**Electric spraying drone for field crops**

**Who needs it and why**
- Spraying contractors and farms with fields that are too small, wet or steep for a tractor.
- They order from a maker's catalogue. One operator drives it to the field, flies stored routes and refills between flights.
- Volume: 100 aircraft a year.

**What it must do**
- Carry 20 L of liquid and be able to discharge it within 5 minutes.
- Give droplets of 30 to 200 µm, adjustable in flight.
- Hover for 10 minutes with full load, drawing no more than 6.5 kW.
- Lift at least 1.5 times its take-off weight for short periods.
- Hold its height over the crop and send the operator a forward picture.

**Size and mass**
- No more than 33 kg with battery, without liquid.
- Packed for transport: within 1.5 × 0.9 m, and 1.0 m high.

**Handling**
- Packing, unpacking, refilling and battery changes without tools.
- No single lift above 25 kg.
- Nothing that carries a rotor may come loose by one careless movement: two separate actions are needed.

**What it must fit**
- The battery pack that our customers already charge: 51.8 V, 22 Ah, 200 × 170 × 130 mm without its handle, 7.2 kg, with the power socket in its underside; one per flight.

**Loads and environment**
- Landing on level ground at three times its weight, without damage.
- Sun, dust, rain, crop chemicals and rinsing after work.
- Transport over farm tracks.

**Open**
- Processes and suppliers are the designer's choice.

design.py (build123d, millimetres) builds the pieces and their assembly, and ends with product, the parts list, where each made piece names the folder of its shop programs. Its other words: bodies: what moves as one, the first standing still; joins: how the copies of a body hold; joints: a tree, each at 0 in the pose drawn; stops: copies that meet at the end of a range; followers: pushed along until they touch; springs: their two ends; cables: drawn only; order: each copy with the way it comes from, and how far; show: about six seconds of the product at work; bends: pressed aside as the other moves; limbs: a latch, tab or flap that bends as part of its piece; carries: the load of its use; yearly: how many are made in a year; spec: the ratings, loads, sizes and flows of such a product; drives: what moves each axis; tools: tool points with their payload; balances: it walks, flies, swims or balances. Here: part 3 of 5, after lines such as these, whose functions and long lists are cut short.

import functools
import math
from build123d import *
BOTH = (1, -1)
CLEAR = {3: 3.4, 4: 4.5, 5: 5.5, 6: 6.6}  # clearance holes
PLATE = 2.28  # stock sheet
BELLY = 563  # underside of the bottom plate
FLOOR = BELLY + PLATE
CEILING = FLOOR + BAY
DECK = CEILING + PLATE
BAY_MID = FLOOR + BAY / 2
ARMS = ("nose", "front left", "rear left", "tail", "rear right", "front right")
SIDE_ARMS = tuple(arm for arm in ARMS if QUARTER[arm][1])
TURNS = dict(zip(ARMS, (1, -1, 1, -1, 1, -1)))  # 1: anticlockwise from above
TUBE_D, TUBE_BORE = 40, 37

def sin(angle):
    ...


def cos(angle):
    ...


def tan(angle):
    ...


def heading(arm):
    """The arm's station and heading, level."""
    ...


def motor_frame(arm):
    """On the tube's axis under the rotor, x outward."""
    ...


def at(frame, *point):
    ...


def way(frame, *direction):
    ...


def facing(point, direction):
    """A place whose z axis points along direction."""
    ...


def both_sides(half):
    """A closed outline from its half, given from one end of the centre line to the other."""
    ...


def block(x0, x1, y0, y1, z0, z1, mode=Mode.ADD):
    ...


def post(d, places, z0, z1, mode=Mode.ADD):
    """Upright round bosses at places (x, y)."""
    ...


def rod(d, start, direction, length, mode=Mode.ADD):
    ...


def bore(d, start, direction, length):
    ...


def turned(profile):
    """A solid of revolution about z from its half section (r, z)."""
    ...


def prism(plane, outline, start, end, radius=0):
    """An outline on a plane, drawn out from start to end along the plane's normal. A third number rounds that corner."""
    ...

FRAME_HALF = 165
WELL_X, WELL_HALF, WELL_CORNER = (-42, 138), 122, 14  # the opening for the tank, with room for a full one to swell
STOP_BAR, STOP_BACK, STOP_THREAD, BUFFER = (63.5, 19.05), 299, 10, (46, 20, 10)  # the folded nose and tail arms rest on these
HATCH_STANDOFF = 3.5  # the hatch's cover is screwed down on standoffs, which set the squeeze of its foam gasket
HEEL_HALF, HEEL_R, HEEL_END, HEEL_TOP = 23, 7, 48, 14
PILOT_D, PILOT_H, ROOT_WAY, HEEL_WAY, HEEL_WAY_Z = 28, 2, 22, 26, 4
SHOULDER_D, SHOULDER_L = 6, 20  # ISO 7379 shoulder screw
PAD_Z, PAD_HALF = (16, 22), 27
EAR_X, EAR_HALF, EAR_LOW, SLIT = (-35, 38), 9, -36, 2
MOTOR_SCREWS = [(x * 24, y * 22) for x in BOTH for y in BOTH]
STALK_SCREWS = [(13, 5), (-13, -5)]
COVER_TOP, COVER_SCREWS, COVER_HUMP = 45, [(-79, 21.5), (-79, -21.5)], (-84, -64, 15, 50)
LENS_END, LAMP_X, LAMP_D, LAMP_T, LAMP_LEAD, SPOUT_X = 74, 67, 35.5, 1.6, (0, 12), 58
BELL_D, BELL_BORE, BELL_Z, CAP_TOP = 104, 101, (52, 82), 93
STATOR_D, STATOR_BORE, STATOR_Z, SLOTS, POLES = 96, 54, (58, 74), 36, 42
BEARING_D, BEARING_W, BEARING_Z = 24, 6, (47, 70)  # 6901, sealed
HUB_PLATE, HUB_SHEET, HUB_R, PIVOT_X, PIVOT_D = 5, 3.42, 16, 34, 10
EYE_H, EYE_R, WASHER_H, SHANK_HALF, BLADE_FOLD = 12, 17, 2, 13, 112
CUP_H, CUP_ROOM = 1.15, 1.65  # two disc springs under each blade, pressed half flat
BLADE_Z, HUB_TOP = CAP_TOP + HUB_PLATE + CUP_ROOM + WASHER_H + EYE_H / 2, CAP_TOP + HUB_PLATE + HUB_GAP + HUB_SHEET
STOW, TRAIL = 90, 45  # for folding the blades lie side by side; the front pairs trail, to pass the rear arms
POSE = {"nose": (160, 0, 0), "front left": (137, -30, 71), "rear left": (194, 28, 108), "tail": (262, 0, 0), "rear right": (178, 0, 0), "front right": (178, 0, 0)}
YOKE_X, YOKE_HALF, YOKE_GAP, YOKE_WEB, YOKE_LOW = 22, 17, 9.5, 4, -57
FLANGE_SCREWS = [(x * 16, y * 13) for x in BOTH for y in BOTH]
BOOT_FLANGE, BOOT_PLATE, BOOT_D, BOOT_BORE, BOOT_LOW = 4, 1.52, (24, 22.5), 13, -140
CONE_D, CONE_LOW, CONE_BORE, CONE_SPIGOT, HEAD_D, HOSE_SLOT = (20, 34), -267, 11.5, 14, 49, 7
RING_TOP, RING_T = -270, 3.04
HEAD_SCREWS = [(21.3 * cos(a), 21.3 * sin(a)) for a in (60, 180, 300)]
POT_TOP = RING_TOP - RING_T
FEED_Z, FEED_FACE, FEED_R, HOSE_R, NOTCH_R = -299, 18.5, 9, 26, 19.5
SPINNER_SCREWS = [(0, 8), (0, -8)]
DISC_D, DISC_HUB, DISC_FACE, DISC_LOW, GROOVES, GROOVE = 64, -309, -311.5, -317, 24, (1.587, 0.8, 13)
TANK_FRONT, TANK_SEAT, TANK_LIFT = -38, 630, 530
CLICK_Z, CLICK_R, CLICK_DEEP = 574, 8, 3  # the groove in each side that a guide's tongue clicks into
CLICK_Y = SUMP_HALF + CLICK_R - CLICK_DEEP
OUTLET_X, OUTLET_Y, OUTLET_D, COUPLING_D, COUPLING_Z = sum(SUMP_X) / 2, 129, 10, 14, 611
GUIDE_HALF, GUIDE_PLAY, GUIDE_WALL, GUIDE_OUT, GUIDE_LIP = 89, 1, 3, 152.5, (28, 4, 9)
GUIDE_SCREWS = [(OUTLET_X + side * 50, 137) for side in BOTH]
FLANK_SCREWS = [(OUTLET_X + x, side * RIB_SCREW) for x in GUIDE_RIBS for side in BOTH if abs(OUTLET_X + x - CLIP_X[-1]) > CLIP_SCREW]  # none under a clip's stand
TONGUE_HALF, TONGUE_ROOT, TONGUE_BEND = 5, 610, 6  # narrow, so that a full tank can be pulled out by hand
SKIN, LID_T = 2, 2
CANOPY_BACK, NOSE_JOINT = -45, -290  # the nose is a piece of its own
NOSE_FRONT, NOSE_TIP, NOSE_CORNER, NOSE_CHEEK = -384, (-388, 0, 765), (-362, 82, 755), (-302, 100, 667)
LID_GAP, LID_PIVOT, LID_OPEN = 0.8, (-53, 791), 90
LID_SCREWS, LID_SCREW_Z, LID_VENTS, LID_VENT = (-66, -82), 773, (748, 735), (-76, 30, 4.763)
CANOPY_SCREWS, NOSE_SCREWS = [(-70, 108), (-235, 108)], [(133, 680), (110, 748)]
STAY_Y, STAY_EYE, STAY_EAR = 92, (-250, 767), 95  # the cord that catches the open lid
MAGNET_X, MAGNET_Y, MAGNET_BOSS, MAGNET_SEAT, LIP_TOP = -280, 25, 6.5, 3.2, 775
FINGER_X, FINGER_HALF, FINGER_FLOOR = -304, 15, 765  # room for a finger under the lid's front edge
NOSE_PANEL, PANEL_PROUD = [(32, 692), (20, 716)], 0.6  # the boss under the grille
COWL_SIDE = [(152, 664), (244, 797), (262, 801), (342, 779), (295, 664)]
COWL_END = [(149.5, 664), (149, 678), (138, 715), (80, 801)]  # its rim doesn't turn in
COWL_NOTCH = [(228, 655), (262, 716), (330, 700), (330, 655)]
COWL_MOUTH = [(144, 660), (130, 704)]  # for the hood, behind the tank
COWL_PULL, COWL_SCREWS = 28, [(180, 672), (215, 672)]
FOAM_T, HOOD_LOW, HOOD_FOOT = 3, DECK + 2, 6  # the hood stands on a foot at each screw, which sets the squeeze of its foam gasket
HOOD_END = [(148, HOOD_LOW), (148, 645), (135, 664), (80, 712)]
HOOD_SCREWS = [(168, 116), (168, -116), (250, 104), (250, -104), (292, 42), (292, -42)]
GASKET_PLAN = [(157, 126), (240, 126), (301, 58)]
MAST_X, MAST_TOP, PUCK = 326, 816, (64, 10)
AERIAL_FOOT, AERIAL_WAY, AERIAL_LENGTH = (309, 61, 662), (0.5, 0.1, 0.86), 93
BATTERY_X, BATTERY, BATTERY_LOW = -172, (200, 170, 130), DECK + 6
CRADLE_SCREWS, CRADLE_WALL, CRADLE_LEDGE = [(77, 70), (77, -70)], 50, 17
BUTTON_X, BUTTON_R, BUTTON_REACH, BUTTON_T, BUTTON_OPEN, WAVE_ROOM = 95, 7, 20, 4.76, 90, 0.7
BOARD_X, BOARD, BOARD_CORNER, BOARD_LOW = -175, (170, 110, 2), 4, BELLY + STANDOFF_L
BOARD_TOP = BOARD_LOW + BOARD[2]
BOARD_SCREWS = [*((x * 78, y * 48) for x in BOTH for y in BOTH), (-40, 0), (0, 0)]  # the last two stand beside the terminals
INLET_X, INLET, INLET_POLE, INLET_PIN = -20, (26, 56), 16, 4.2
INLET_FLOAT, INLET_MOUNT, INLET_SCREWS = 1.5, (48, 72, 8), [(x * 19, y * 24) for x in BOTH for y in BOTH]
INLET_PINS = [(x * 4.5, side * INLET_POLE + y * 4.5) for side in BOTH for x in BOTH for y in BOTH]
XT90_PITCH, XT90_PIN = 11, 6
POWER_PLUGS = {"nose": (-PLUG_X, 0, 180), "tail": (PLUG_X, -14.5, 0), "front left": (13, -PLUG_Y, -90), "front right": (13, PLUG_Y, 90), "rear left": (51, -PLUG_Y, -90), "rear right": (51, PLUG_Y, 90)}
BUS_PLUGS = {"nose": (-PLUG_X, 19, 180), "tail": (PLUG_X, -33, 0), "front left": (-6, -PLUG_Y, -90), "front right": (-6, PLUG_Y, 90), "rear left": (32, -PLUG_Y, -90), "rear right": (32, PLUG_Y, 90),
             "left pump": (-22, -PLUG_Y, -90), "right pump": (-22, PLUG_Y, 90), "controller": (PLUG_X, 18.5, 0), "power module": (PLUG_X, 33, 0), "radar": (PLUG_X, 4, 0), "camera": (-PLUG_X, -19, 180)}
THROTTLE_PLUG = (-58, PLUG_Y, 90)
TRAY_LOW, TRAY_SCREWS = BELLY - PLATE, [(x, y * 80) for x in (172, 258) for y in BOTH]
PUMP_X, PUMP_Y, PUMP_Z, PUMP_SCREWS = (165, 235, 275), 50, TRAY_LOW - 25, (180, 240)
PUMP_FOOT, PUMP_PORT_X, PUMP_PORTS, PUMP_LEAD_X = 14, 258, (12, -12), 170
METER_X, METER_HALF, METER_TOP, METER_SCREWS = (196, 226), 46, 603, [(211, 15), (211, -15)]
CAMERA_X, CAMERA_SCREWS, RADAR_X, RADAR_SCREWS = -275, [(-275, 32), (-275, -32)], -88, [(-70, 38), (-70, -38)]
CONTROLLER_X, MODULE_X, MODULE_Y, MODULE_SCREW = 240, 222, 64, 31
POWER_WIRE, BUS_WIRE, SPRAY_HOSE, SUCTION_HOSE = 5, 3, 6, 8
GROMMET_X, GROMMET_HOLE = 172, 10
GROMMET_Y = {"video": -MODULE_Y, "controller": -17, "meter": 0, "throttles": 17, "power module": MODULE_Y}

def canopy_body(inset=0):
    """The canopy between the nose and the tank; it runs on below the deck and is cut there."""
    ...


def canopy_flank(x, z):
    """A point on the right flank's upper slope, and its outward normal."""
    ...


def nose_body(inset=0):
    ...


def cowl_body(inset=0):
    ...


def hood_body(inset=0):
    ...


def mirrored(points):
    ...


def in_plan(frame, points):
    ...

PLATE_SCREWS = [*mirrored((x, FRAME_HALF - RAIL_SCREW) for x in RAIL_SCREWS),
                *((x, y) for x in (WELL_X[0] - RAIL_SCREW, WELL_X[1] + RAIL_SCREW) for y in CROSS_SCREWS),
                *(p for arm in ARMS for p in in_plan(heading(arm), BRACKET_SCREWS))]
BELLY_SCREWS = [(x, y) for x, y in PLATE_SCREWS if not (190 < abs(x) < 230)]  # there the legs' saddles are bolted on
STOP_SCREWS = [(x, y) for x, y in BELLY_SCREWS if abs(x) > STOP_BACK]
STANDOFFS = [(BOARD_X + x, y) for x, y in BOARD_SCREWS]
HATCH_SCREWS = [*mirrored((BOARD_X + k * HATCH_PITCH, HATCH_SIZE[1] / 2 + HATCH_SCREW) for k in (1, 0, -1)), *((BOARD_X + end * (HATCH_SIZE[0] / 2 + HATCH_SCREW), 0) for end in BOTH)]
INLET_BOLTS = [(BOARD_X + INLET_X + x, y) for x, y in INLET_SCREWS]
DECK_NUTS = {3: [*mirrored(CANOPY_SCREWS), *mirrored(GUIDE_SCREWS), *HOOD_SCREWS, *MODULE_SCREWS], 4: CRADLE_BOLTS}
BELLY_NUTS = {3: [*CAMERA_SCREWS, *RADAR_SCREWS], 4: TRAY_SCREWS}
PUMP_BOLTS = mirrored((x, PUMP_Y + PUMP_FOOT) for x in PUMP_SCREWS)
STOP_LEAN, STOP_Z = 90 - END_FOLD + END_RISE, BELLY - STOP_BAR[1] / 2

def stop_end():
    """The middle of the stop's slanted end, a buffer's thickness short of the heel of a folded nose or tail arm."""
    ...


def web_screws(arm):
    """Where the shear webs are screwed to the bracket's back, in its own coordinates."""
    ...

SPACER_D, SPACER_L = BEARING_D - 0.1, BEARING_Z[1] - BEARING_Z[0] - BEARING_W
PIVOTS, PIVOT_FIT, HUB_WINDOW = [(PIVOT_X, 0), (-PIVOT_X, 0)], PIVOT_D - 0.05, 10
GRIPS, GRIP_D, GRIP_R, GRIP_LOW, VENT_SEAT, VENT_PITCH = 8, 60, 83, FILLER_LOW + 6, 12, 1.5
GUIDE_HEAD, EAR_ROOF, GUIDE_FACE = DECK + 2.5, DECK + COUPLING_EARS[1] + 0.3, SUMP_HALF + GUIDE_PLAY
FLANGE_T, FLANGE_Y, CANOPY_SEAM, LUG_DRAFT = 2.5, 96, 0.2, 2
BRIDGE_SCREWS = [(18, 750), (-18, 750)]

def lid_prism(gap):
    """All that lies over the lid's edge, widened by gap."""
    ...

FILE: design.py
def nose_form():
    with BuildPart() as form:
        add(prism(Plane.YZ, both_sides(NOSE_PANEL), NOSE_FRONT, NOSE_JOINT - 10))
        add(nose_body(-PANEL_PROUD), mode=Mode.INTERSECT)
        add(nose_body())
    return form.part


def finger_room(back):
    half = FINGER_HALF + (back - FINGER_X) * tan(LUG_DRAFT)
    return prism(Plane.XY, [(FINGER_X, -FINGER_HALF, 8), (back, -half), (back, half), (FINGER_X, FINGER_HALF, 8)], FINGER_FLOOR, 800)


def make_canopy_nose():
    back, lugs = NOSE_JOINT, [(side * y, z) for y, z in NOSE_SCREWS for side in BOTH]
    grille = [(y * 11 + row % 2 * 5.5, 748 - row * 7) for row in range(4) for y in range(-5, 5 + 1 - row % 2)]
    with BuildPart() as nose:
        add(nose_form())
        add(nose_body(SKIN), mode=Mode.SUBTRACT)
        add(finger_room(back), mode=Mode.SUBTRACT)
        with BuildPart():
            with BuildSketch(Plane.YZ.offset(back)):
                with Locations(*lugs):
                    Circle(2.9)
            extrude(amount=-70, taper=-0.6)
            add(nose_body(SKIN / 2), mode=Mode.INTERSECT)
        split(bisect_by=Plane.YZ.offset(back), keep=Keep.BOTTOM)
        split(bisect_by=Plane.XY.offset(DECK))
        with BuildPart(mode=Mode.SUBTRACT):
            with BuildSketch(Plane.YZ.offset(back)):
                with Locations(*lugs):
                    Circle(1.2)
            extrude(amount=-20, taper=0.6)
            add(nose_body(SKIN), mode=Mode.INTERSECT)
        with BuildSketch(Plane.YZ.offset(-400)):
            with Locations(*grille):
                RegularPolygon(3.6, 6, rotation=30)
        extrude(amount=80, mode=Mode.SUBTRACT)
    return nose.part


def make_magnet_holder():
    """Bonded under the nose's crown: a cup for the finger that lifts the lid, and beside it the lip that the lid closes on."""
    half, low, back = FINGER_HALF + 3, FINGER_FLOOR - SKIN, MAGNET_X + MAGNET_BOSS
    with BuildPart() as holder:
        block(FINGER_X - 6, NOSE_JOINT - 1, -half, half, low, 800)
        block(FINGER_X - 6, NOSE_JOINT - 1, 0, MAGNET_Y + 8, LIP_TOP - 6, 800)
        add(nose_body(SKIN + 0.05), mode=Mode.INTERSECT)
        block(NOSE_JOINT - 2, back, -half, half, low, LIP_TOP)
        block(NOSE_JOINT - 2, back, 0, MAGNET_Y + 8, LIP_TOP - 6, LIP_TOP)
        add(finger_room(back - SKIN), mode=Mode.SUBTRACT)
        post(3, [(NOSE_JOINT, 0)], low, FINGER_FLOOR, Mode.SUBTRACT)  # drains ahead of the battery
        post(10.2, [(MAGNET_X, MAGNET_Y)], LIP_TOP - MAGNET_SEAT, LIP_TOP, Mode.SUBTRACT)
    return holder.part


def lid_screws():
    """Where the lid's four screws stand, and the skin's normal there."""
    right = [canopy_flank(x, LID_SCREW_Z) for x in LID_SCREWS]
    return [(Vector(p.X, side * p.Y, p.Z), Vector(n.X, side * n.Y, n.Z)) for p, n in right for side in BOTH]


def make_canopy_lid():
    plan = lid_prism(0)
    x, length, width = LID_VENT
    with BuildPart() as lid:
        add(canopy_body())
        add(canopy_body(LID_T), mode=Mode.SUBTRACT)
        add(plan, mode=Mode.INTERSECT)
        with BuildSketch(Plane.XZ):
            with Locations(*((x, z) for z in LID_VENTS)):
                SlotOverall(length, width)
        extrude(amount=FRAME_HALF, both=True, mode=Mode.SUBTRACT)
        for point, normal in lid_screws():
            bore(CLEAR[3], point + normal, -normal, LID_T + 2)
    return lid.part


KNUCKLE_R, KNUCKLE_Y, KNUCKLE_W, BRIDGE_T = 4.5, 22, 5, 8


def make_lid_bracket():
    """A rib across the lid, with the two knuckles that it swings on."""
    px, pz = LID_PIVOT
    with BuildPart() as bracket:
        block(LID_SCREWS[1] - 5, LID_SCREWS[0] + 3, -110, 110, LID_SCREW_Z - 16, 810)
        add(canopy_body(LID_T + 0.05), mode=Mode.INTERSECT)
        add(canopy_body(LID_T + 3), mode=Mode.SUBTRACT)
        for point, normal in lid_screws():
            rod(7, point - normal * (LID_T + 1), -normal, 7)
            bore(2.4, point, -normal, 12)
        for side in BOTH:
            y0, y1 = sorted((side * KNUCKLE_Y, side * (KNUCKLE_Y + KNUCKLE_W)))
            add(prism(Plane.XZ, [(px, pz + KNUCKLE_R), (px - 12, pz + 6.5), (px - 26, pz + 6.5), (px - 26, pz + 2), (px, pz - KNUCKLE_R)], -y1, -y0))
            rod(2 * KNUCKLE_R, (px, y0, pz), (0, 1, 0), KNUCKLE_W)
        bore(3.2, (px, -40, pz), (0, 1, 0), 80)
    return bracket.part


def make_lid_hinge():
    """Ties the canopy's two sides together; the open lid stands on its ledge."""
    px, pz = LID_PIVOT
    face, ledge = CANOPY_BACK - SKIN, pz - (CANOPY_BACK - px) - 0.1
    with BuildPart() as hinge:
        block(face - BRIDGE_T, face, -KNUCKLE_Y - 2, KNUCKLE_Y + 2, BRIDGE_SCREWS[0][1] - 5, ledge - 6)
        block(face - 3, CANOPY_BACK + 3, -10, 10, ledge - 9, ledge)
        for side in BOTH:
            y0, y1 = sorted((side * KNUCKLE_Y, side * (KNUCKLE_Y - KNUCKLE_W)))
            block(px - 2.5, face, y0, y1, ledge - 7, pz)
            rod(2 * KNUCKLE_R, (px, y0, pz), (0, 1, 0), KNUCKLE_W)
        bore(3.2, (px, -40, pz), (0, 1, 0), 80)
        for y, z in BRIDGE_SCREWS:
            bore(2.4, (face, y, z), (-1, 0, 0), BRIDGE_T)
    return hinge.part


def make_lid_striker():
    with BuildPart() as striker:
        block(MAGNET_X - MAGNET_BOSS, MAGNET_X + MAGNET_BOSS, MAGNET_Y - 8, MAGNET_Y + 12, LIP_TOP, 800)
        add(canopy_body(LID_T + 0.05), mode=Mode.INTERSECT)
        post(10.2, [(MAGNET_X, MAGNET_Y)], LIP_TOP, LIP_TOP + MAGNET_SEAT, Mode.SUBTRACT)
    return striker.part


def make_stay_eye():
    """Bonded inside the lid; the stay cord is knotted through it."""
    x, z = STAY_EYE
    with BuildPart() as eye:
        block(x - 11, x + 11, STAY_Y - 12, STAY_Y + 8, z, 800)
        add(canopy_body(LID_T + 2.5), mode=Mode.SUBTRACT)
        block(x - 3, x + 3, STAY_Y - 4, STAY_Y + 4, z - 4, 800)
        add(canopy_body(LID_T + 0.05), mode=Mode.INTERSECT)
        bore(2.5, (x - 3, STAY_Y, z), (1, 0, 0), 6)
    return eye.part


# ---- Tail

HOOD_FLANGE, AERIAL_D, AERIAL_THREAD = HOOD_LOW + 4, 6.35, 14
HOOD_LEAD, HOOD_TOP = (258, 0), HOOD_END[-1][1]
STATIC_PORT, STATIC_THREAD = (222, 0), 8  # in the still air under the cowl
HOOD_FLUTE, FLUTE_D, FLUTE_Z = (298, 88), 6, (636, 666)


def gasket_plan():
    with BuildSketch() as plan:
        Polygon(*GASKET_PLAN, *((x, -y) for x, y in GASKET_PLAN[::-1]), align=None)
        fillet(plan.vertices(), 6)
    return plan.sketch


def hood_opening():
    """Inside the gasket and the hood's flange, with room kept for the screws."""
    with BuildSketch() as opening:
        add(gasket_plan())
        offset(amount=-5)
        with Locations(*HOOD_SCREWS):
            Circle(7.5, mode=Mode.SUBTRACT)
    return opening.sketch


def make_hood_gasket():
    with BuildPart() as gasket:
        extrude(gasket_plan(), FOAM_T, dir=(0, 0, 1))
        extrude(hood_opening(), FOAM_T, dir=(0, 0, 1), mode=Mode.SUBTRACT)
        post(HOOD_FOOT + 0.5, HOOD_SCREWS, 0, FOAM_T, Mode.SUBTRACT)
    return gasket.part


def aerial_frame(side):
    (x, y, z), (u, v, w) = AERIAL_FOOT, AERIAL_WAY
    return facing((x, side * y, z), (u, side * v, w))


def cowl_screws():
    """Where the cowl's four screws stand, and its rim's normal there."""
    (y0, z0), (y1, z1) = COWL_END[:2]
    return [(Vector(x, side * (y0 + (y1 - y0) * (z - z0) / (z1 - z0)), z), Vector(0, side * (z1 - z0), y0 - y1).normalized()) for x, z in COWL_SCREWS for side in BOTH]


def make_tail_hood():
    """The cover of the flight controller, tight but for the barometer's vent. Its screws stand in wells, the middle ones open to the side."""
    x, y = HOOD_SCREWS[2]
    with BuildPart() as room:
        add(hood_body(SKIN))
        block(100, 400, -200, 200, DECK, HOOD_FLANGE, Mode.SUBTRACT)
        post(10, HOOD_SCREWS, DECK, 720, Mode.SUBTRACT)
        for side in BOTH:
            block(x - 5, x + 5, side * y, side * FRAME_HALF, DECK, 720, Mode.SUBTRACT)
        post(FLUTE_D + 2 * SKIN, mirrored([HOOD_FLUTE]), FLUTE_Z[0] - SKIN, FLUTE_Z[1] + SKIN, Mode.SUBTRACT)
    with BuildPart() as hood:
        add(hood_body())
        for point, normal in cowl_screws():
            rod(8, point - normal * SKIN, -normal, 28)
        add(room.part, mode=Mode.SUBTRACT)
        for side in BOTH:
            rod(13, aerial_frame(side).position, way(aerial_frame(side), 0, 0, -1), 25)
        extrude(Plane.XY.offset(DECK) * hood_opening(), HOOD_FLANGE - DECK, dir=(0, 0, 1), mode=Mode.SUBTRACT)
        post(6.6, HOOD_SCREWS, HOOD_FLANGE, 720, Mode.SUBTRACT)
        for side in BOTH:
            block(x - 3.3, x + 3.3, side * y, side * FRAME_HALF, HOOD_FLANGE, 720, Mode.SUBTRACT)
        post(FLUTE_D, mirrored([HOOD_FLUTE]), *FLUTE_Z, Mode.SUBTRACT)
        post(VENT_SEAT + 10, [STATIC_PORT], HOOD_TOP - STATIC_THREAD, HOOD_TOP - 1)
        post(VENT_SEAT - 1, [STATIC_PORT], HOOD_TOP - STATIC_THREAD, HOOD_TOP, Mode.SUBTRACT)
        post(HOOD_FOOT, HOOD_SCREWS, DECK, HOOD_LOW)
        post(CLEAR[3], HOOD_SCREWS, DECK, HOOD_FLANGE, Mode.SUBTRACT)
        post(9, [(x, y) for x, y in PLATE_SCREWS if x > 150], DECK, DECK + 2.8, Mode.SUBTRACT)
        post(GROMMET_HOLE + 6, [HOOD_LEAD], HOOD_TOP - PLATE, HOOD_TOP - 1)
        post(GROMMET_HOLE, [HOOD_LEAD], HOOD_TOP - PLATE, HOOD_TOP, Mode.SUBTRACT)
        for point, normal in cowl_screws():
            bore(2.4, point, -normal, 11)
        for side in BOTH:
            bore(AERIAL_D - 0.9, aerial_frame(side).position, way(aerial_frame(side), 0, 0, -1), 30)
    return hood.part

def make_static_vent():
    """Air passes its membrane by the slots under the cap; water doesn't."""
    with BuildPart() as vent:
        with BuildSketch():
            RegularPolygon(8, 6, major_radius=False)
        extrude(amount=6)
        post(VENT_SEAT, [(0, 0)], -STATIC_THREAD, 0)
        post(6, [(0, 0)], -STATIC_THREAD, 4, Mode.SUBTRACT)
        block(-2, 2, -8, 8, 2, 4, Mode.SUBTRACT)
    return vent.part


def on_cowl(x):
    """A place on the cowl's roof, z along its normal."""
    (x0, z0), (x1, z1) = COWL_SIDE[2:4]
    return facing((x, 0, z0 + (z1 - z0) * (x - x0) / (x1 - x0)), (z0 - z1, 0, x1 - x0))


MAST_FOOT = on_cowl(MAST_X - 3)
MAST_SCREWS = [Vector(MAST_FOOT.position) + Vector(0, side * 11, 0) for side in BOTH]
MAST_WAY = Vector(way(MAST_FOOT, 0, 0, 1))


MAST_BORE = 9


@functools.cache
def cowl_shell():
    """As moulded: it draws off backward and up, leaning by COWL_PULL."""
    with BuildPart() as cowl:
        add(cowl_body())
        add(cowl_body(SKIN), mode=Mode.SUBTRACT)
        add(prism(Plane.XZ, COWL_NOTCH, -200, 200), mode=Mode.SUBTRACT)
        add(prism(Plane.YZ, both_sides(COWL_MOUTH), 140, 200), mode=Mode.SUBTRACT)
    return cowl.part


def make_tail_cowl():
    with BuildPart() as cowl:
        add(cowl_shell())
        for point, normal in cowl_screws():
            bore(3.2, point, -normal, SKIN + 1)
        for point in MAST_SCREWS:
            bore(3.2, point, -MAST_WAY, SKIN + 1)
        bore(MAST_BORE, on_cowl(MAST_X).position, -MAST_WAY, SKIN + 1)
    return cowl.part


def make_antenna_mast():
    with BuildPart() as mast:
        with Locations((MAST_X, 0)):
            add(turned([(0, 770), (18, 770), (16.5, 790), (13, 802), (13, 808), (20, 813), (20, MAST_TOP), (0, MAST_TOP)]))
        split(bisect_by=Plane(MAST_FOOT.position, z_dir=MAST_WAY))
        post(MAST_BORE, [(MAST_X, 0)], 760, MAST_TOP, Mode.SUBTRACT)
        for point in MAST_SCREWS:
            bore(2.4, point, MAST_WAY, 9)
    return mast.part


def make_gnss_antenna():
    across, high = PUCK
    with BuildPart() as puck:
        add(turned([(0, 0), (across / 2 - 6, 0), (across / 2, 3), (across / 2, high - 4), (across / 2 - 8, high), (0, high)]))
    return puck.part


def make_radio_aerial():
    with BuildPart() as aerial:
        post(AERIAL_D, [(0, 0)], -AERIAL_THREAD, 0)
        add(turned([(0, 0), (4.5, 0), (4.5, 14), (3.2, 17), (2.5, AERIAL_LENGTH - 1), (1.5, AERIAL_LENGTH), (0, AERIAL_LENGTH)]))
    return aerial.part


# ---- Battery, electrics and pumps

def box_of(length, width, z0, z1, radius, centre=(0, 0)):
    x0, y0 = centre
    return prism(Plane.XY, [(x0 + x * length / 2, y0 + y * width / 2) for x, y in ((-1, -1), (1, -1), (1, 1), (-1, 1))], z0, z1, radius)


INLET_ENGAGE, INLET_SPARE, INLET_AT = 16, 2, BOARD_X + INLET_X - BATTERY_X


def make_battery():
    length, width, high = BATTERY
    with BuildPart() as battery:
        add(box_of(length, width, 0, high, 8))
        chamfer(battery.edges().group_by(Axis.Z)[0], 2)
        add(prism(Plane.XZ, [(-55, high), (-48, high + 22), (48, high + 22), (55, high), (42, high), (39, high + 13), (-39, high + 13), (-42, high)], -11, 11))
        add(box_of(INLET[0] + 0.4, INLET[1] + 0.4, 0, INLET_ENGAGE + INLET_SPARE, 3, (INLET_AT, 0)), mode=Mode.SUBTRACT)
        add(box_of(84, 70, high - 15, high, 8), mode=Mode.SUBTRACT)  # for the fingers
        for x in range(-80, 81, 20):
            for side in BOTH:
                block(x - 3, x + 3, side * width / 2, side * (width / 2 - 1.5), 20, high - 15, Mode.SUBTRACT)
    return battery.part


POST_HALF, POST_WALL, CRADLE_HEAD = 15, 3, 3
POST_TOP = BATTERY_LOW - DECK + BATTERY[2] + 0.3
POST_ROOF = POST_TOP + BUTTON_T + WAVE_ROOM - SHOULDER_L


def make_battery_cradle():
    """One side of the battery's bay, x outward. Floor and walls carry the battery; the post carries the button that keeps it from rising."""
    x, y, floor = BATTERY[1] / 2 + 0.5, BATTERY[0] / 2 + 0.5, BATTERY_LOW - DECK
    back = BUTTON_X + BUTTON_R + 2.5
    with BuildPart() as cradle:
        block(x - CRADLE_LEDGE, x + 3, -y - 3, y + 3, 0, CRADLE_WALL)
        block(x - CRADLE_LEDGE, x, -y, y, floor, CRADLE_WALL, Mode.SUBTRACT)
        chamfer(cradle.edges().group_by(Axis.Z)[-1].filter_by(lambda e: abs(abs(e.center().Y) - y) < 0.01), 2)
        add(prism(Plane.XZ, [(x, 0), (back, 0), (back, POST_TOP), (x + 2, POST_TOP), (x, POST_TOP - 5)], -POST_HALF, POST_HALF))
        block(x + POST_WALL, back, POST_WALL - POST_HALF, POST_HALF - POST_WALL, floor, POST_ROOF, Mode.SUBTRACT)
        block(x + 2, BUTTON_X - 3, BUTTON_R, POST_HALF, POST_TOP, POST_TOP + 3)  # the button's two stops
        block(BUTTON_X + BUTTON_R, back, -POST_HALF, -BUTTON_R, POST_TOP, POST_TOP + 3)
        post(SHOULDER_D + 0.2, [(BUTTON_X, 0)], POST_ROOF, POST_TOP, Mode.SUBTRACT)
        block(x + 3, STAY_Y + 3, STAY_EAR - 6, STAY_EAR + 6, CRADLE_WALL - 8, CRADLE_WALL)
        post(2.5, [(STAY_Y, STAY_EAR)], 0, CRADLE_WALL, Mode.SUBTRACT)
        post(CLEAR[4], CRADLE_SCREWS, 0, floor, Mode.SUBTRACT)
        post(8.4, CRADLE_SCREWS, CRADLE_HEAD, floor, Mode.SUBTRACT)
    return cradle.part


def make_turn_button():
    """Turned over the battery or clear of it; a wave washer keeps it where it is put."""
    with BuildPart() as button:
        with BuildSketch():
            with Locations((-BUTTON_REACH / 2, 0)):
                SlotCenterToCenter(BUTTON_REACH, 2 * BUTTON_R)
            Circle(SHOULDER_D / 2 + 0.1, mode=Mode.SUBTRACT)
        extrude(amount=BUTTON_T)
    return button.part


def make_power_board():
    with BuildPart() as board:
        add(box_of(*BOARD[:2], 0, BOARD[2], BOARD_CORNER))
        post(3.2, BOARD_SCREWS, 0, BOARD[2], Mode.SUBTRACT)
        post(INLET_PIN, [(INLET_X + x, y) for x, y in INLET_PINS], 0, BOARD[2], Mode.SUBTRACT)
        for x, y, turn in POWER_PLUGS.values():
            post(XT90_PIN, in_plan(Pos(x, y) * Rot(0, 0, turn), mirrored([(0, XT90_PITCH / 2)])), 0, BOARD[2], Mode.SUBTRACT)
    return board.part


HATCH_LOW, INLET_LOW, TERMINAL_H, LUG_END = CEILING + HATCH_STANDOFF, -16, 12, 14


def make_battery_inlet():
    """z from the underside of the hatch's cover."""
    high = BATTERY_LOW + INLET_ENGAGE - HATCH_LOW
    with BuildPart() as inlet:
        add(box_of(*INLET, INLET_LOW, high, 3))
        chamfer(inlet.edges().group_by(Axis.Z)[-1], 2)
        post(7, mirrored([(0, INLET_POLE)]), high - 14, high, Mode.SUBTRACT)
    return inlet.part


def make_inlet_flange():
    """The inlet floats in its rubber, which also seals the opening in the cover."""
    length, width, thick = INLET_MOUNT
    with BuildPart() as flange:
        add(box_of(length, width, -thick, 0, 6))
        add(box_of(*INLET, -thick, 0, 3), mode=Mode.SUBTRACT)
        post(3, INLET_SCREWS, 2 - thick, 0, Mode.SUBTRACT)
    return flange.part


def make_board_terminal():
    """Drawn with the lug of its braid, which leaves toward +x."""
    with BuildPart() as terminal:
        add(box_of(14, 14, 0, TERMINAL_H, 1))
        block(-7, LUG_END, -10, 10, TERMINAL_H - 3, TERMINAL_H)
        post(6, [(0, 0)], 0, TERMINAL_H, Mode.SUBTRACT)
    return terminal.part


POWER_EXIT, POWER_Z, BUS_EXIT, BUS_Z = 9, (31, 25), 5, 12


def make_power_plug():
    """Socket and elbow plug, mated; the leads leave toward +x, plus above minus. The chamfered end is minus."""
    with BuildPart() as plug:
        add(prism(Plane.XY, [(-5.2, -10.5), (5.2, -10.5), (5.2, 7.3), (2, 10.5), (-2, 10.5), (-5.2, 7.3)], 0, 21))
        block(-5.2, POWER_EXIT, -9, 9, 21, 35)
    return plug.part


def make_bus_plug(rows, pins=4):
    half, side = 2 + 2 * rows, 1.5 + pins
    with BuildPart() as plug:
        add(box_of(2 * half, 2 * side + 1.4, 0, 8, 2))
        block(0.6 - half, BUS_EXIT, -side, side, 8, 16)
    return plug.part


CONTROLLER, CONTROLLER_LOW, PAD_D, SOCKET_L, SOCKET_Z = (72, 48, 20), DECK + 5, 14, 6, 10
CONTROLLER_PADS = [(CONTROLLER_X + x * 27, y * 16) for x in BOTH for y in BOTH]


def make_flight_controller():
    with BuildPart() as controller:
        add(box_of(*CONTROLLER[:2], 0, CONTROLLER[2], 4))
        chamfer(controller.edges().group_by(Axis.Z)[-1], 1.5)
        add(prism(Plane.XY, [(-24, 0), (-12, 7), (-12, -7)], CONTROLLER[2] - 0.5, CONTROLLER[2]), mode=Mode.SUBTRACT)  # points to the nose
        for name in ("controller", "meter", "throttles"):
            block(-CONTROLLER[0] / 2 - SOCKET_L, 0, GROMMET_Y[name] - 5, GROMMET_Y[name] + 5, SOCKET_Z - 3, SOCKET_Z + 3)  # keyed plugs
    return controller.part


def make_damper():
    with BuildPart() as pad:
        post(PAD_D, [(0, 0)], 0, CONTROLLER_LOW - DECK)
    return pad.part


MODULE, LUG_T = (52, 36, 18), 2


def make_module(fins):
    length, width, high = MODULE
    with BuildPart() as module:
        add(box_of(length, width, 0, high, 3))
        add(box_of(2 * MODULE_SCREW + 8, 12, 0, LUG_T, 3))
        post(CLEAR[3], [(side * MODULE_SCREW, 0) for side in BOTH], 0, LUG_T, Mode.SUBTRACT)
        for k in range(fins):
            block(-length / 2, length / 2, 5 * k - 13.5, 5 * k - 11.5, high - 2.5, high, Mode.SUBTRACT)
    return module.part


def make_grommet():
    """Its thin lip closes on the lead."""
    r, lip, top = GROMMET_HOLE / 2, BUS_WIRE / 2, PLATE + 1.5
    return turned([(r - 2, -1.5), (r + 1, -1.5), (r + 1, 0), (r, 0), (r, PLATE), (r + 2, PLATE), (r + 2, top), (lip, top), (lip, top - 0.6), (r - 2, top - 0.6)])


LINER_L = 24


def make_cable_liner():
    """Lines the cable way through an arm's root and bracket; its flange lies in the fork."""
    r = ROOT_WAY / 2 - 0.05
    return turned([(r - 1, -LINER_L), (r - 0.5, -LINER_L), (r, 1 - LINER_L), (r, 0), (r + 1.5, 0), (r + 1.5, 1.2), (r - 0.3, 1.2), (r - 1, 0.4)])


PORT_TOP, PUMP_THREAD, PUMP_LEAD_Z = FLOOR + 8, 7, BELLY


def make_pump(side):
    """Motor, diaphragm head and two bonded rubber feet; the ports stand up through the tray."""
    front, middle, back = PUMP_X
    top = TRAY_LOW - PUMP_Z
    with BuildPart() as pump:
        rod(40, (front, 0, 0), (1, 0, 0), middle - front)
        add(prism(Plane.YZ, [(22, 22), (-22, 22), (-22, -22), (22, -22)], middle, back - 8, 6))
        rod(36, (middle, 0, 0), (1, 0, 0), back - middle)
        post(12, [(x, side * PUMP_FOOT) for x in PUMP_SCREWS], 8, top)
        post(8, [(PUMP_LEAD_X, 0)], 15, PUMP_LEAD_Z - PUMP_Z)
        post(12, [(PUMP_PORT_X, y) for y in PUMP_PORTS], 15, PORT_TOP - PUMP_Z)
        bore(26.4, (front + 6, 0, 0), (1, 0, 0), 48)
        bore(6.1, (front + 3, 0, 0), (1, 0, 0), 74)
        bore(18, (middle + 6, 0, 0), (1, 0, 0), 10)
        post(4, [(x, side * PUMP_FOOT) for x in PUMP_SCREWS], top - PUMP_THREAD, top, Mode.SUBTRACT)
    return pump.part


def make_pump_rotor():
    front, middle, _ = PUMP_X
    with BuildPart() as rotor:
        rod(6, (front + 3.1, 0, 0), (1, 0, 0), middle - front + 6)
        rod(26, (front + 6.2, 0, 0), (1, 0, 0), 47.6)
        rod(13, (middle + 7, 0, 1.5), (1, 0, 0), 8)  # the eccentric
    return rotor.part


METER_PORT = 6


def meter_ports(side):
    """The push-in ports of one channel: where each stands, and which way it looks."""
    return {"in": ((METER_X[1], side * (PUMP_Y + PUMP_PORTS[1]), PORT_TOP + 23), (1, 0, 0)), "front": ((METER_X[0], side * 20, 583), (-1, 0, 0)),
            "rear": ((METER_X[1] - 10, side * METER_HALF, 583), (0, side, 0))}


METER_SOCKET = ((METER_X[1], 14, 580), (1, 0, 0))


def make_flow_meter():
    with BuildPart() as meter:
        add(box_of(METER_X[1] - METER_X[0], 2 * METER_HALF, BELLY, METER_TOP, 4, (sum(METER_X) / 2, 0)))
        for seat, direction in (METER_SOCKET, *(port for side in BOTH for port in meter_ports(side).values())):
            rod(10, Vector(seat) - Vector(direction), direction, METER_PORT + 1)
        post(4, METER_SCREWS, BELLY, BELLY + PUMP_THREAD, Mode.SUBTRACT)
    return meter.part


def make_camera():
    """A forward camera between two lamps, under the nose."""
    down = (-cos(25), 0, -sin(25))
    with BuildPart() as camera:
        add(box_of(22, 76, -LUG_T, 0, 4))
        add(box_of(20, 48, -22, 0, 4))
        rod(20, (4, 0, -23), down, 23)
        with BuildSketch(Plane((10, 0, -23), x_dir=(0, 1, 0), z_dir=down)):
            SlotCenterToCenter(2 * 26, 27)
        extrude(amount=26)
        for side in BOTH:
            bore(20, Vector(10, side * 26, -23) + Vector(down) * 24, down, 3)
            post(7, [(0, side * 32)], -45, -LUG_T, Mode.SUBTRACT)
            post(CLEAR[3], [(0, side * 32)], -LUG_T, 0, Mode.SUBTRACT)
        bore(10, Vector(4, 0, -23) + Vector(down) * 22, down, 3)
    return camera.part


def make_radar():
    with BuildPart() as radar:
        add(box_of(56, 64, -11, 0, 5))
        lugs = [(x - RADAR_X, y) for x, y in RADAR_SCREWS]
        add(box_of(12, 86, -LUG_T, 0, 3, (lugs[0][0], 0)))
        post(CLEAR[3], lugs, -LUG_T, 0, Mode.SUBTRACT)
    return radar.part


# ---- Standard parts

CAP_HEAD = {3: (5.5, 3, 2.5), 4: (7, 4, 3), 5: (8.5, 5, 4)}  # ISO 4762: head, its height, key
BUTTON_HEAD = {3: (5.7, 1.65, 2), 4: (7.6, 2.2, 2.5), 5: (9.5, 2.75, 3), 6: (10.5, 3.3, 4)}  # ISO 7380
LOCK_NUT = {3: (5.5, 2.4, 4), 4: (7, 3.2, 5), 5: (8, 4.7, 6.2)}  # ISO 10511: flats, hexagon's height, height


def shank(d, length):
    return [(0, -length), (0.39 * d, -length), (d / 2, 0.12 * d - length), (d / 2, 0)]


def keyed(body, key, top, depth):
    with BuildPart() as screw:
        add(body)
        with BuildSketch(Plane.XY.offset(top)):
            RegularPolygon(key / 2, 6, major_radius=False)
        extrude(amount=-depth, mode=Mode.SUBTRACT)
    return screw.part


@functools.cache
def cap_screw(d, length):
    head, high, key = CAP_HEAD[d]
    return keyed(turned([*shank(d, length), (head / 2, 0), (head / 2, 0.9 * high), (0.45 * head, high), (0, high)]), key, high, 0.55 * high)


@functools.cache
def button_screw(d, length):
    head, high, key = BUTTON_HEAD[d]
    return keyed(turned([*shank(d, length), (head / 2, 0), (head / 2, 0.15 * high), (0.43 * head, 0.5 * high), (0.25 * head, high), (0, high)]), key, high, 0.6 * high)


@functools.cache
def set_screw(d, length):
    return keyed(turned([*shank(d, length), (0, 0)]), d / 2, 0, length / 2)


@functools.cache
def tapping_screw(length):
    with BuildPart() as screw:
        add(turned([(0, -length), (0.3, -length), (1.45, 2.3 - length), (1.45, 0), (2.75, 0), (2.75, 1.4), (1.8, 2.4), (0, 2.4)]))
        block(-1.4, 1.4, -0.35, 0.35, 1, 2.4, Mode.SUBTRACT)
        block(-0.35, 0.35, -1.4, 1.4, 1, 2.4, Mode.SUBTRACT)
    return screw.part


@functools.cache
def lock_nut(d):
    flats, hexagon, high = LOCK_NUT[d]
    with BuildPart() as nut:
        with BuildSketch():
            RegularPolygon(flats / 2, 6, major_radius=False)
        extrude(amount=hexagon)
        post(0.94 * flats, [(0, 0)], 0, high)
        post(d, [(0, 0)], 0, high, Mode.SUBTRACT)
    return nut.part


SHOULDER_THREAD = 9.5


def make_shoulder_screw():
    r = SHOULDER_D / 2 - 0.015
    return keyed(turned([*((x, z - SHOULDER_L) for x, z in shank(5, SHOULDER_THREAD)), (r, -SHOULDER_L), (r, 0), (5, 0), (5, 4), (4.5, 4.5), (0, 4.5)]), 3, 4.5, 2.5)


def dowel(d, length):
    return turned([(0, 0), (d / 2 - 0.5, 0), (d / 2, 0.5), (d / 2, length - 0.5), (d / 2 - 0.5, length), (0, length)])


def disc(d, high):
    return turned([(0, 0), (d / 2, 0), (d / 2, high), (0, high)])


CLINCH = {3: (6.3, 1.5, 4.2), 4: (7.9, 2, 5.4)}  # self-clinching nut: body, its height, shank


def clinch_nut(d):
    body, high, neck = CLINCH[d]
    return turned([(d / 2, -0.9), (neck / 2, -0.9), (neck / 2, 0), (body / 2, 0), (body / 2, high), (d / 2, high)])


def make_disc_spring():
    """DIN 2093 C 20, drawn free."""
    return turned([(10, 0), (10, 0.5), (5.1, CUP_H), (5.1, CUP_H - 0.5)])


def make_blind_rivet():
    """ISO 15983, 4 mm, as set through socket and tube, with the mandrel's head in its swollen end."""
    back = TUBE_BORE / 2 - HEEL_HALF
    return turned([(0, 0.5), (1.2, 0.5), (1.2, 1.5), (2.7, 1.3), (4.2, 0.6), (4.2, 0), (2, 0), (2, back), (2.8, back - 0.5), (2.9, back - 1.6), (2.1, back - 4), (1.5, back - 5.5), (0, back - 5.5)])


# ---- Where each copy stands, and the order of assembly

PLACES, BODIES, JOINS, JOINTS, STOPS, SPRINGS, LIMBS, FOLLOWERS, BENDS, DRIVES = {}, {"frame": []}, [], [], [], [], [], [], [], []
ABOVE, BELOW, OUTWARD, INWARD = (0, 0, 1), (0, 0, -1), (1, 0, 0), (-1, 0, 0)


def screw_way(piece):
    return float(piece.split("x")[-1]) + 1 + SHOULDER_THREAD * piece.startswith("Shoulder")


class Bench:
    """A run of assembly steps. Places and directions are given in its own frame."""

    def __init__(self, frame=Location(), body="frame"):
        self.frame, self.body, self.steps = frame, body, []

    def copy(self, piece, place=Location(), body=None):
        PLACES.setdefault(piece, []).append(self.frame * place)
        name = f"{piece}-{len(PLACES[piece])}"
        BODIES.setdefault(body or self.body, []).append(name)
        return name

    def step(self, copies, side=ABOVE, travel=60):
        self.steps.append({"put": copies, "from": way(self.frame, *side), "travel": travel})
        return copies

    def put(self, piece, place=Location(), side=ABOVE, travel=60, body=None):
        return self.step([self.copy(piece, place, body)], side, travel)[0]

    def screws(self, piece, seats, side=ABOVE, body=None):
        """Screws whose heads bear at the seats and look toward side."""
        return self.step([self.copy(piece, facing(seat, side), body) for seat in seats], side, screw_way(piece))

    def hidden_screw(self, piece, seat, side, onward):
        """A screw that is first brought in sideways, against onward."""
        name = self.copy(piece, facing(seat, side))
        self.steps.append({"put": [name], "path": [way(self.frame, *(Vector(side) * screw_way(piece))), way(self.frame, *onward)]})

    def mount(self, name, group, side=ABOVE, travel=60):
        self.steps.append({"group": name, "steps": group.steps})
        self.step([f"@{name}"], side, travel)


def level(points, z):
    return [(x, y, z) for x, y in points]


def join(how, first, *others):
    JOINS.extend([first, other, how] for other in others)


def joint(name, kind, on, frame, point, axis, **more):
    """Each joint moves the body of its own name."""
    JOINTS.append({"name": name, "type": kind, "on": on, "moves": name, "at": at(frame, *point), "axis": way(frame, *axis), **more})


def stop(name, value, *between):
    STOPS.append({"joint": name, "at": value, "between": list(between)})


def drive(name, fixed, moving, rated, peak, rpm):
    DRIVES.append({"joint": name, "by": [fixed, moving], "rated": rated, "peak": peak, "speed": 6 * rpm, "brake": False})


def plug_place(x, y, turn):
    return Pos(BOARD_X + x, y, BOARD_TOP) * Rot(0, 0, turn)


def build_power_board():
    bench = Bench()
    board = bench.put("Power board", Pos(BOARD_X, 0, BOARD_LOW))
    plugs = [*(bench.copy("Board terminal", plug_place(INLET_X, side * INLET_POLE, 0)) for side in BOTH),
             bench.copy("Throttle plug", plug_place(*THROTTLE_PLUG)),
             *(bench.copy("Power plug", plug_place(*plug)) for plug in POWER_PLUGS.values()),
             *(bench.copy("Arm bus plug" if name in ARMS else "Bus plug", plug_place(*plug)) for name, plug in BUS_PLUGS.items())]
    join("solder", board, *bench.step(plugs))
    return bench


def build_hatch(bench):
    """The inlet's braids are bolted to the board while the cover is held aside."""
    bench.put("Hatch gasket", Pos(0, 0, DECK))
    bench.screws("Button screw M6x10", level(mirrored([(BOARD_X + INLET_X, INLET_POLE)]), BOARD_TOP + TERMINAL_H))
    cover = Bench(Pos(0, 0, HATCH_LOW))
    cover.put("Hatch cover")
    cover.step([cover.copy(piece, Pos(BOARD_X + INLET_X, 0, 0)) for piece in ("Battery inlet", "Inlet flange")], BELOW)
    cover.screws("Button screw M3x6", level(INLET_BOLTS, PLATE))
    bench.mount("hatch", cover)
    bench.screws("Button screw M3x8", level(HATCH_SCREWS, HATCH_LOW + PLATE))


def build_well(bench):
    """Each guide is let down in the well and pushed outward over the deck's edge."""
    for name, side in (("right", 1), ("left", -1)):
        guide, place = Bench(), Pos(OUTLET_X, 0, 0) * Rot(0, 0, 90 - 90 * side)
        seat = guide.put("Tank guide", place)
        cushion = guide.put("Coupling cushion", place * Pos(0, OUTLET_Y, EAR_ROOF), travel=10)
        join("glue", cushion, seat, guide.put("Outlet coupling", Pos(OUTLET_X, side * OUTLET_Y, TANK_SEAT), BELOW, 70))
        bench.steps += [{"group": f"{name} guide", "steps": guide.steps}, {"put": [f"@{name} guide"], "path": [[0, -side * 60, 0], [0, 0, 80]]}]
        bench.screws("Tapping screw 2.9x9.5", [(x, side * FRAME_HALF, BAY_MID + z) for x, z in FLANK_SCREWS], (0, side, 0))
        LIMBS.append({"name": f"{name} tongue", "of": seat, "box": [[-TONGUE_HALF - 1, CLICK_Y - CLICK_R - 1, BELLY], [TONGUE_HALF + 1, CLICK_Y, TONGUE_ROOT]],
                      "at": at(place, 0, GUIDE_FACE + GUIDE_WALL / 2, TONGUE_ROOT), "axis": way(place, *OUTWARD), "range": [0, TONGUE_BEND]})
        FOLLOWERS.append({"joint": f"{name} tongue", "between": [f"{name} tongue", "Tank-1"], "toward": -1})
    bench.screws("Button screw M3x8", level(mirrored(GUIDE_SCREWS), GUIDE_HEAD))


def plate_with_nuts(piece, z, nuts, side):
    """The nuts are clinched into the face that looks toward side."""
    bench = Bench()
    plate = bench.put(piece, Pos(0, 0, z))
    seats = [(size, (x, y, z + PLATE * (side == ABOVE))) for size, places in nuts.items() for x, y in places]
    join("press", plate, *bench.step([bench.copy(f"Clinch nut M{size}", facing(seat, side)) for size, seat in seats], side, 5))
    return bench, plate


def build_pump_tray():
    bench = Bench()
    bench.put("Pump tray", Pos(0, 0, TRAY_LOW))
    bench.put("Flow meter")
    bench.screws("Button screw M4x8", level(METER_SCREWS, TRAY_LOW), BELOW)
    for name, side in (("left pump", -1), ("right pump", 1)):
        place = Pos(0, side * PUMP_Y, PUMP_Z)
        pump = bench.step([bench.copy(name.capitalize(), place), bench.copy(f"{name.capitalize()} rotor", place, name)], BELOW)
        joint(name, "hinge", "frame", place, (PUMP_X[1], 0, 0), OUTWARD)
        drive(name, *pump, 0.12, 0.3, 3500)
    bench.screws("Button screw M4x8", level(PUMP_BOLTS, BELLY))
    return bench


def build_frame(bench):
    belly, plate = plate_with_nuts("Bottom plate", BELLY, BELLY_NUTS, ABOVE)
    join("press", plate, *belly.step([belly.copy("Standoff", Pos(x, y, BELLY)) for x, y in STANDOFFS], BELOW, 10))
    bench.steps += belly.steps
    for side in BOTH:
        bench.put("Side rail", Pos(0, side * FRAME_HALF, BAY_MID) * Rot(90 + 90 * side, 0, 0))
    for arm in ARMS:
        bench.put(f"{arm.capitalize()} bracket" if arm in SIDE_ARMS else "End bracket", heading(arm))
    corners = [Pos(0, 0, BAY_MID) * Rot(flip, 0, turn) for flip in (0, 180) for turn in (0, 180)]
    bench.step([bench.copy("Shear web", corner) for corner in corners])
    for arm in ARMS:
        bench.screws("Button screw M4x8", [at(heading(arm), x - PLATE, y, z) for x, y, z in web_screws(arm)], way(heading(arm), *INWARD))
    for x, turn in zip(WELL_X, (90, -90)):
        bench.put("Cross member", Pos(x, 0, BAY_MID) * Rot(0, 0, turn))
    bench.screws("Button screw M4x8", level([p for p in BELLY_SCREWS if p not in STOP_SCREWS], BELLY), BELOW)
    for turn in (180, 0):
        end = Bench(Pos(0, 0, STOP_Z) * Rot(0, 0, turn))
        pad = Pos(stop_end(), 0, 0) * Rot(0, 90 - STOP_LEAN, 0)
        join("glue", end.put("Fold stop", side=BELOW), end.put("Fold buffer", pad, way(pad, *ABOVE), 20))
        bench.steps += end.steps
    bench.screws("Cap screw M5x30", level(STOP_SCREWS, BELLY - STOP_BAR[1]), BELOW)
    bench.step([bench.copy("Corner wall", corner) for corner in corners])
    deck, plate = plate_with_nuts("Top plate", CEILING, DECK_NUTS, BELOW)
    join("press", plate, *deck.step([deck.copy("Hatch standoff", Pos(x, y, CEILING)) for x, y in HATCH_SCREWS], BELOW, 5))
    bench.mount("deck", deck, travel=40)
    bench.screws("Button screw M4x8", level(PLATE_SCREWS, DECK))

    bench.mount("power board", build_power_board(), travel=70)
    bench.screws("Button screw M3x6", level(STANDOFFS, BOARD_TOP))
    build_well(bench)
    bench.put("Camera", Pos(CAMERA_X, 0, BELLY), BELOW)
    bench.put("Radar", Pos(RADAR_X, 0, BELLY), BELOW)
    bench.screws("Button screw M3x6", level([*CAMERA_SCREWS, *RADAR_SCREWS], BELLY - LUG_T), BELOW)


def close_bay(bench):
    """Tray and hatch go on once the leads and hoses of arms and avionics are laid and plugged."""
    bench.mount("pumps", build_pump_tray(), BELOW)
    bench.screws("Button screw M4x8", level(TRAY_SCREWS, TRAY_LOW), BELOW)
    build_hatch(bench)


def hub_turn(arm):
    """The hub's angle from the arm."""
    x, y, _ = way(motor_frame(arm), *OUTWARD)
    return POSE[arm][0] - math.degrees(math.atan2(y, x))


def hub_frame(arm):
    return motor_frame(arm) * Rot(0, 0, hub_turn(arm))


def build_motor(arm):
    rotor = f"{arm} rotor"
    bell = Bench(hub_frame(arm), rotor)
    cap = bell.put("Bell cap")
    magnets = bell.put("Magnet ring", side=BELOW)
    shaft = bell.put("Motor shaft")
    join("press", cap, magnets, shaft)  # the bell is then balanced to G 2.5 with epoxy under its cap

    bench = Bench(motor_frame(arm), f"{arm} fold")
    carrier = bench.put("Stator carrier")
    for z in BEARING_Z[::-1]:
        outer, inner = bench.step([bench.copy("Bearing outer ring", Pos(0, 0, z)), bench.copy("Bearing inner ring", Pos(0, 0, z), rotor)], BELOW)
        join("press", carrier, outer)
        join("press", shaft, inner)
        if z == BEARING_Z[1]:
            bench.put("Bearing spacer", Pos(0, 0, z - SPACER_L), BELOW)
            bench.put("Shaft spacer", Pos(0, 0, z - SPACER_L), BELOW, body=rotor)
    stator, _ = bench.step([bench.copy("Stator"), bench.copy("Windings")])
    join("glue", carrier, stator)
    bench.mount(f"{arm} bell", bell)
    bench.put("Shaft washer", Pos(0, 0, BEARING_Z[0] - 1), BELOW, body=rotor)
    bench.screws("Button screw M5x8", [(0, 0, BEARING_Z[0] - 1)], BELOW, rotor)  # with thread locker, like every screw that turns with a rotor
    joint(rotor, "hinge", f"{arm} fold", motor_frame(arm), (0, 0, STATOR_Z[0]), (0, 0, TURNS[arm]))
    drive(rotor, stator, magnets, 3.5, 7.5, 4600)  # 0.0955 N m an ampere: 37 A and 79 A
    bench.put("Housing cover", side=BELOW)
    return bench


def build_propeller(arm):
    rotor = f"{arm} rotor"
    bench = Bench(hub_frame(arm), rotor)
    bench.put("Hub", Pos(0, 0, CAP_TOP))
    for k, swing in enumerate(POSE[arm][1:]):
        name, pivot = f"{arm} blade {k + 1}", Rot(0, 0, 180 * k) * Pos(PIVOT_X, 0, BLADE_Z)
        for flip in (0, 180):
            bench.put("Disc spring", pivot * Pos(0, 0, -EYE_H / 2 - WASHER_H - CUP_ROOM / 2) * Rot(flip, 0, 0) * Pos(0, 0, -CUP_H))
        washer = bench.put("Spring seat", pivot * Pos(0, 0, -EYE_H / 2 - WASHER_H))
        moulding = Bench(bench.frame * pivot * Rot(0, 0, swing), name)
        bush, blade = moulding.put("Blade bush"), moulding.put("Anticlockwise blade" if TURNS[arm] > 0 else "Clockwise blade")
        join("overmould", blade, bush)
        bench.mount(name, moulding)
        bench.put("Blade washer", pivot * Pos(0, 0, EYE_H / 2))
        other = {"after": {f"{arm} blade {2 - k}": -POSE[arm][2 - k]}} if POSE[arm][2 - k] > STOW else {}  # the other blade lies in its way
        joint(name, "hinge", rotor, bench.frame * pivot, (0, 0, 0), ABOVE, range=[-BLADE_FOLD - swing, BLADE_FOLD - swing], holds_by=[washer, blade], **other)
    bench.put("Hub plate", Pos(0, 0, HUB_TOP - HUB_SHEET))
    bench.screws("Button screw M5x16", level(PIVOTS, HUB_TOP))
    return bench


def build_atomiser(arm):
    name = f"{arm} disc"
    bench = Bench(motor_frame(arm), f"{arm} fold")
    bench.put("Atomiser plate", Pos(0, 0, POT_TOP))
    motor, rotor = bench.step([bench.copy("Atomiser motor"), bench.copy("Atomiser rotor", body=name)], BELOW)
    bench.screws("Button screw M3x6", level(SPINNER_SCREWS, RING_TOP))
    bench.put("Atomiser housing", side=BELOW)
    bench.put("Atomiser disc", side=BELOW, body=name)
    bench.put("Lock nut M4", facing((0, 0, DISC_LOW), BELOW), BELOW, 10, name)
    bench.step([bench.copy("Feed elbow", Pos(FEED_FACE, 0, FEED_Z)), bench.copy("Banjo bolt", Pos(FEED_FACE, 0, FEED_Z) * Rot(0, 90, 0))], OUTWARD, 20)
    joint(name, "hinge", f"{arm} fold", bench.frame, (0, 0, DISC_HUB), BELOW)
    drive(name, motor, rotor, 0.035, 0.08, 15000)
    return bench


def build_stalk(bench, arm):
    bench.put("Stalk yoke", side=BELOW)
    bench.screws("Cap screw M4x10", level(STALK_SCREWS, EAR_LOW - YOKE_WEB), BELOW)
    boot = bench.put("Stalk boot", side=BELOW)
    under = YOKE_LOW - BOOT_FLANGE - BOOT_PLATE
    bench.put("Boot plate", Pos(0, 0, under), BELOW, 90)
    bench.screws("Button screw M3x12", level(FLANGE_SCREWS, under), BELOW)
    band = bench.put("Boot clamp", side=BELOW, travel=20)
    tube = bench.put("Stalk tube", side=BELOW)
    join("crimp", band, boot)
    join("press", boot, tube)
    join("glue", tube, bench.put("Atomiser cone", side=BELOW))
    bench.mount(f"{arm} atomiser", build_atomiser(arm), BELOW)
    for x, y in HEAD_SCREWS:
        bench.hidden_screw("Cap screw M3x10", (x, y, CONE_LOW), ABOVE, (x * 3, y * 30, 0))


def build_rotor_head(arm):
    """The arm's leads come up the wire hole, and they and the motor's pigtails are plugged in before motor and cover are let down."""
    bench = Bench(motor_frame(arm), f"{arm} fold")
    mount = bench.put("Motor mount")
    join("glue", bench.put("Controller housing"), bench.put("Speed controller"))
    bench.mount(f"{arm} motor", build_motor(arm))
    bench.screws("Button screw M3x8", level(COVER_SCREWS, COVER_TOP))
    bench.screws("Cap screw M4x35", level(MOTOR_SCREWS, PAD_Z[0]), BELOW)
    lamp = Bench(bench.frame, bench.body)
    lens = lamp.put("Lamp lens")
    join("glue", lens, mount, lamp.put("Lamp board", Pos(LAMP_X - LAMP_T, 0, 0) * Rot(0, 90, 0), INWARD))
    bench.mount(f"{arm} lamp", lamp, OUTWARD)
    return bench, mount
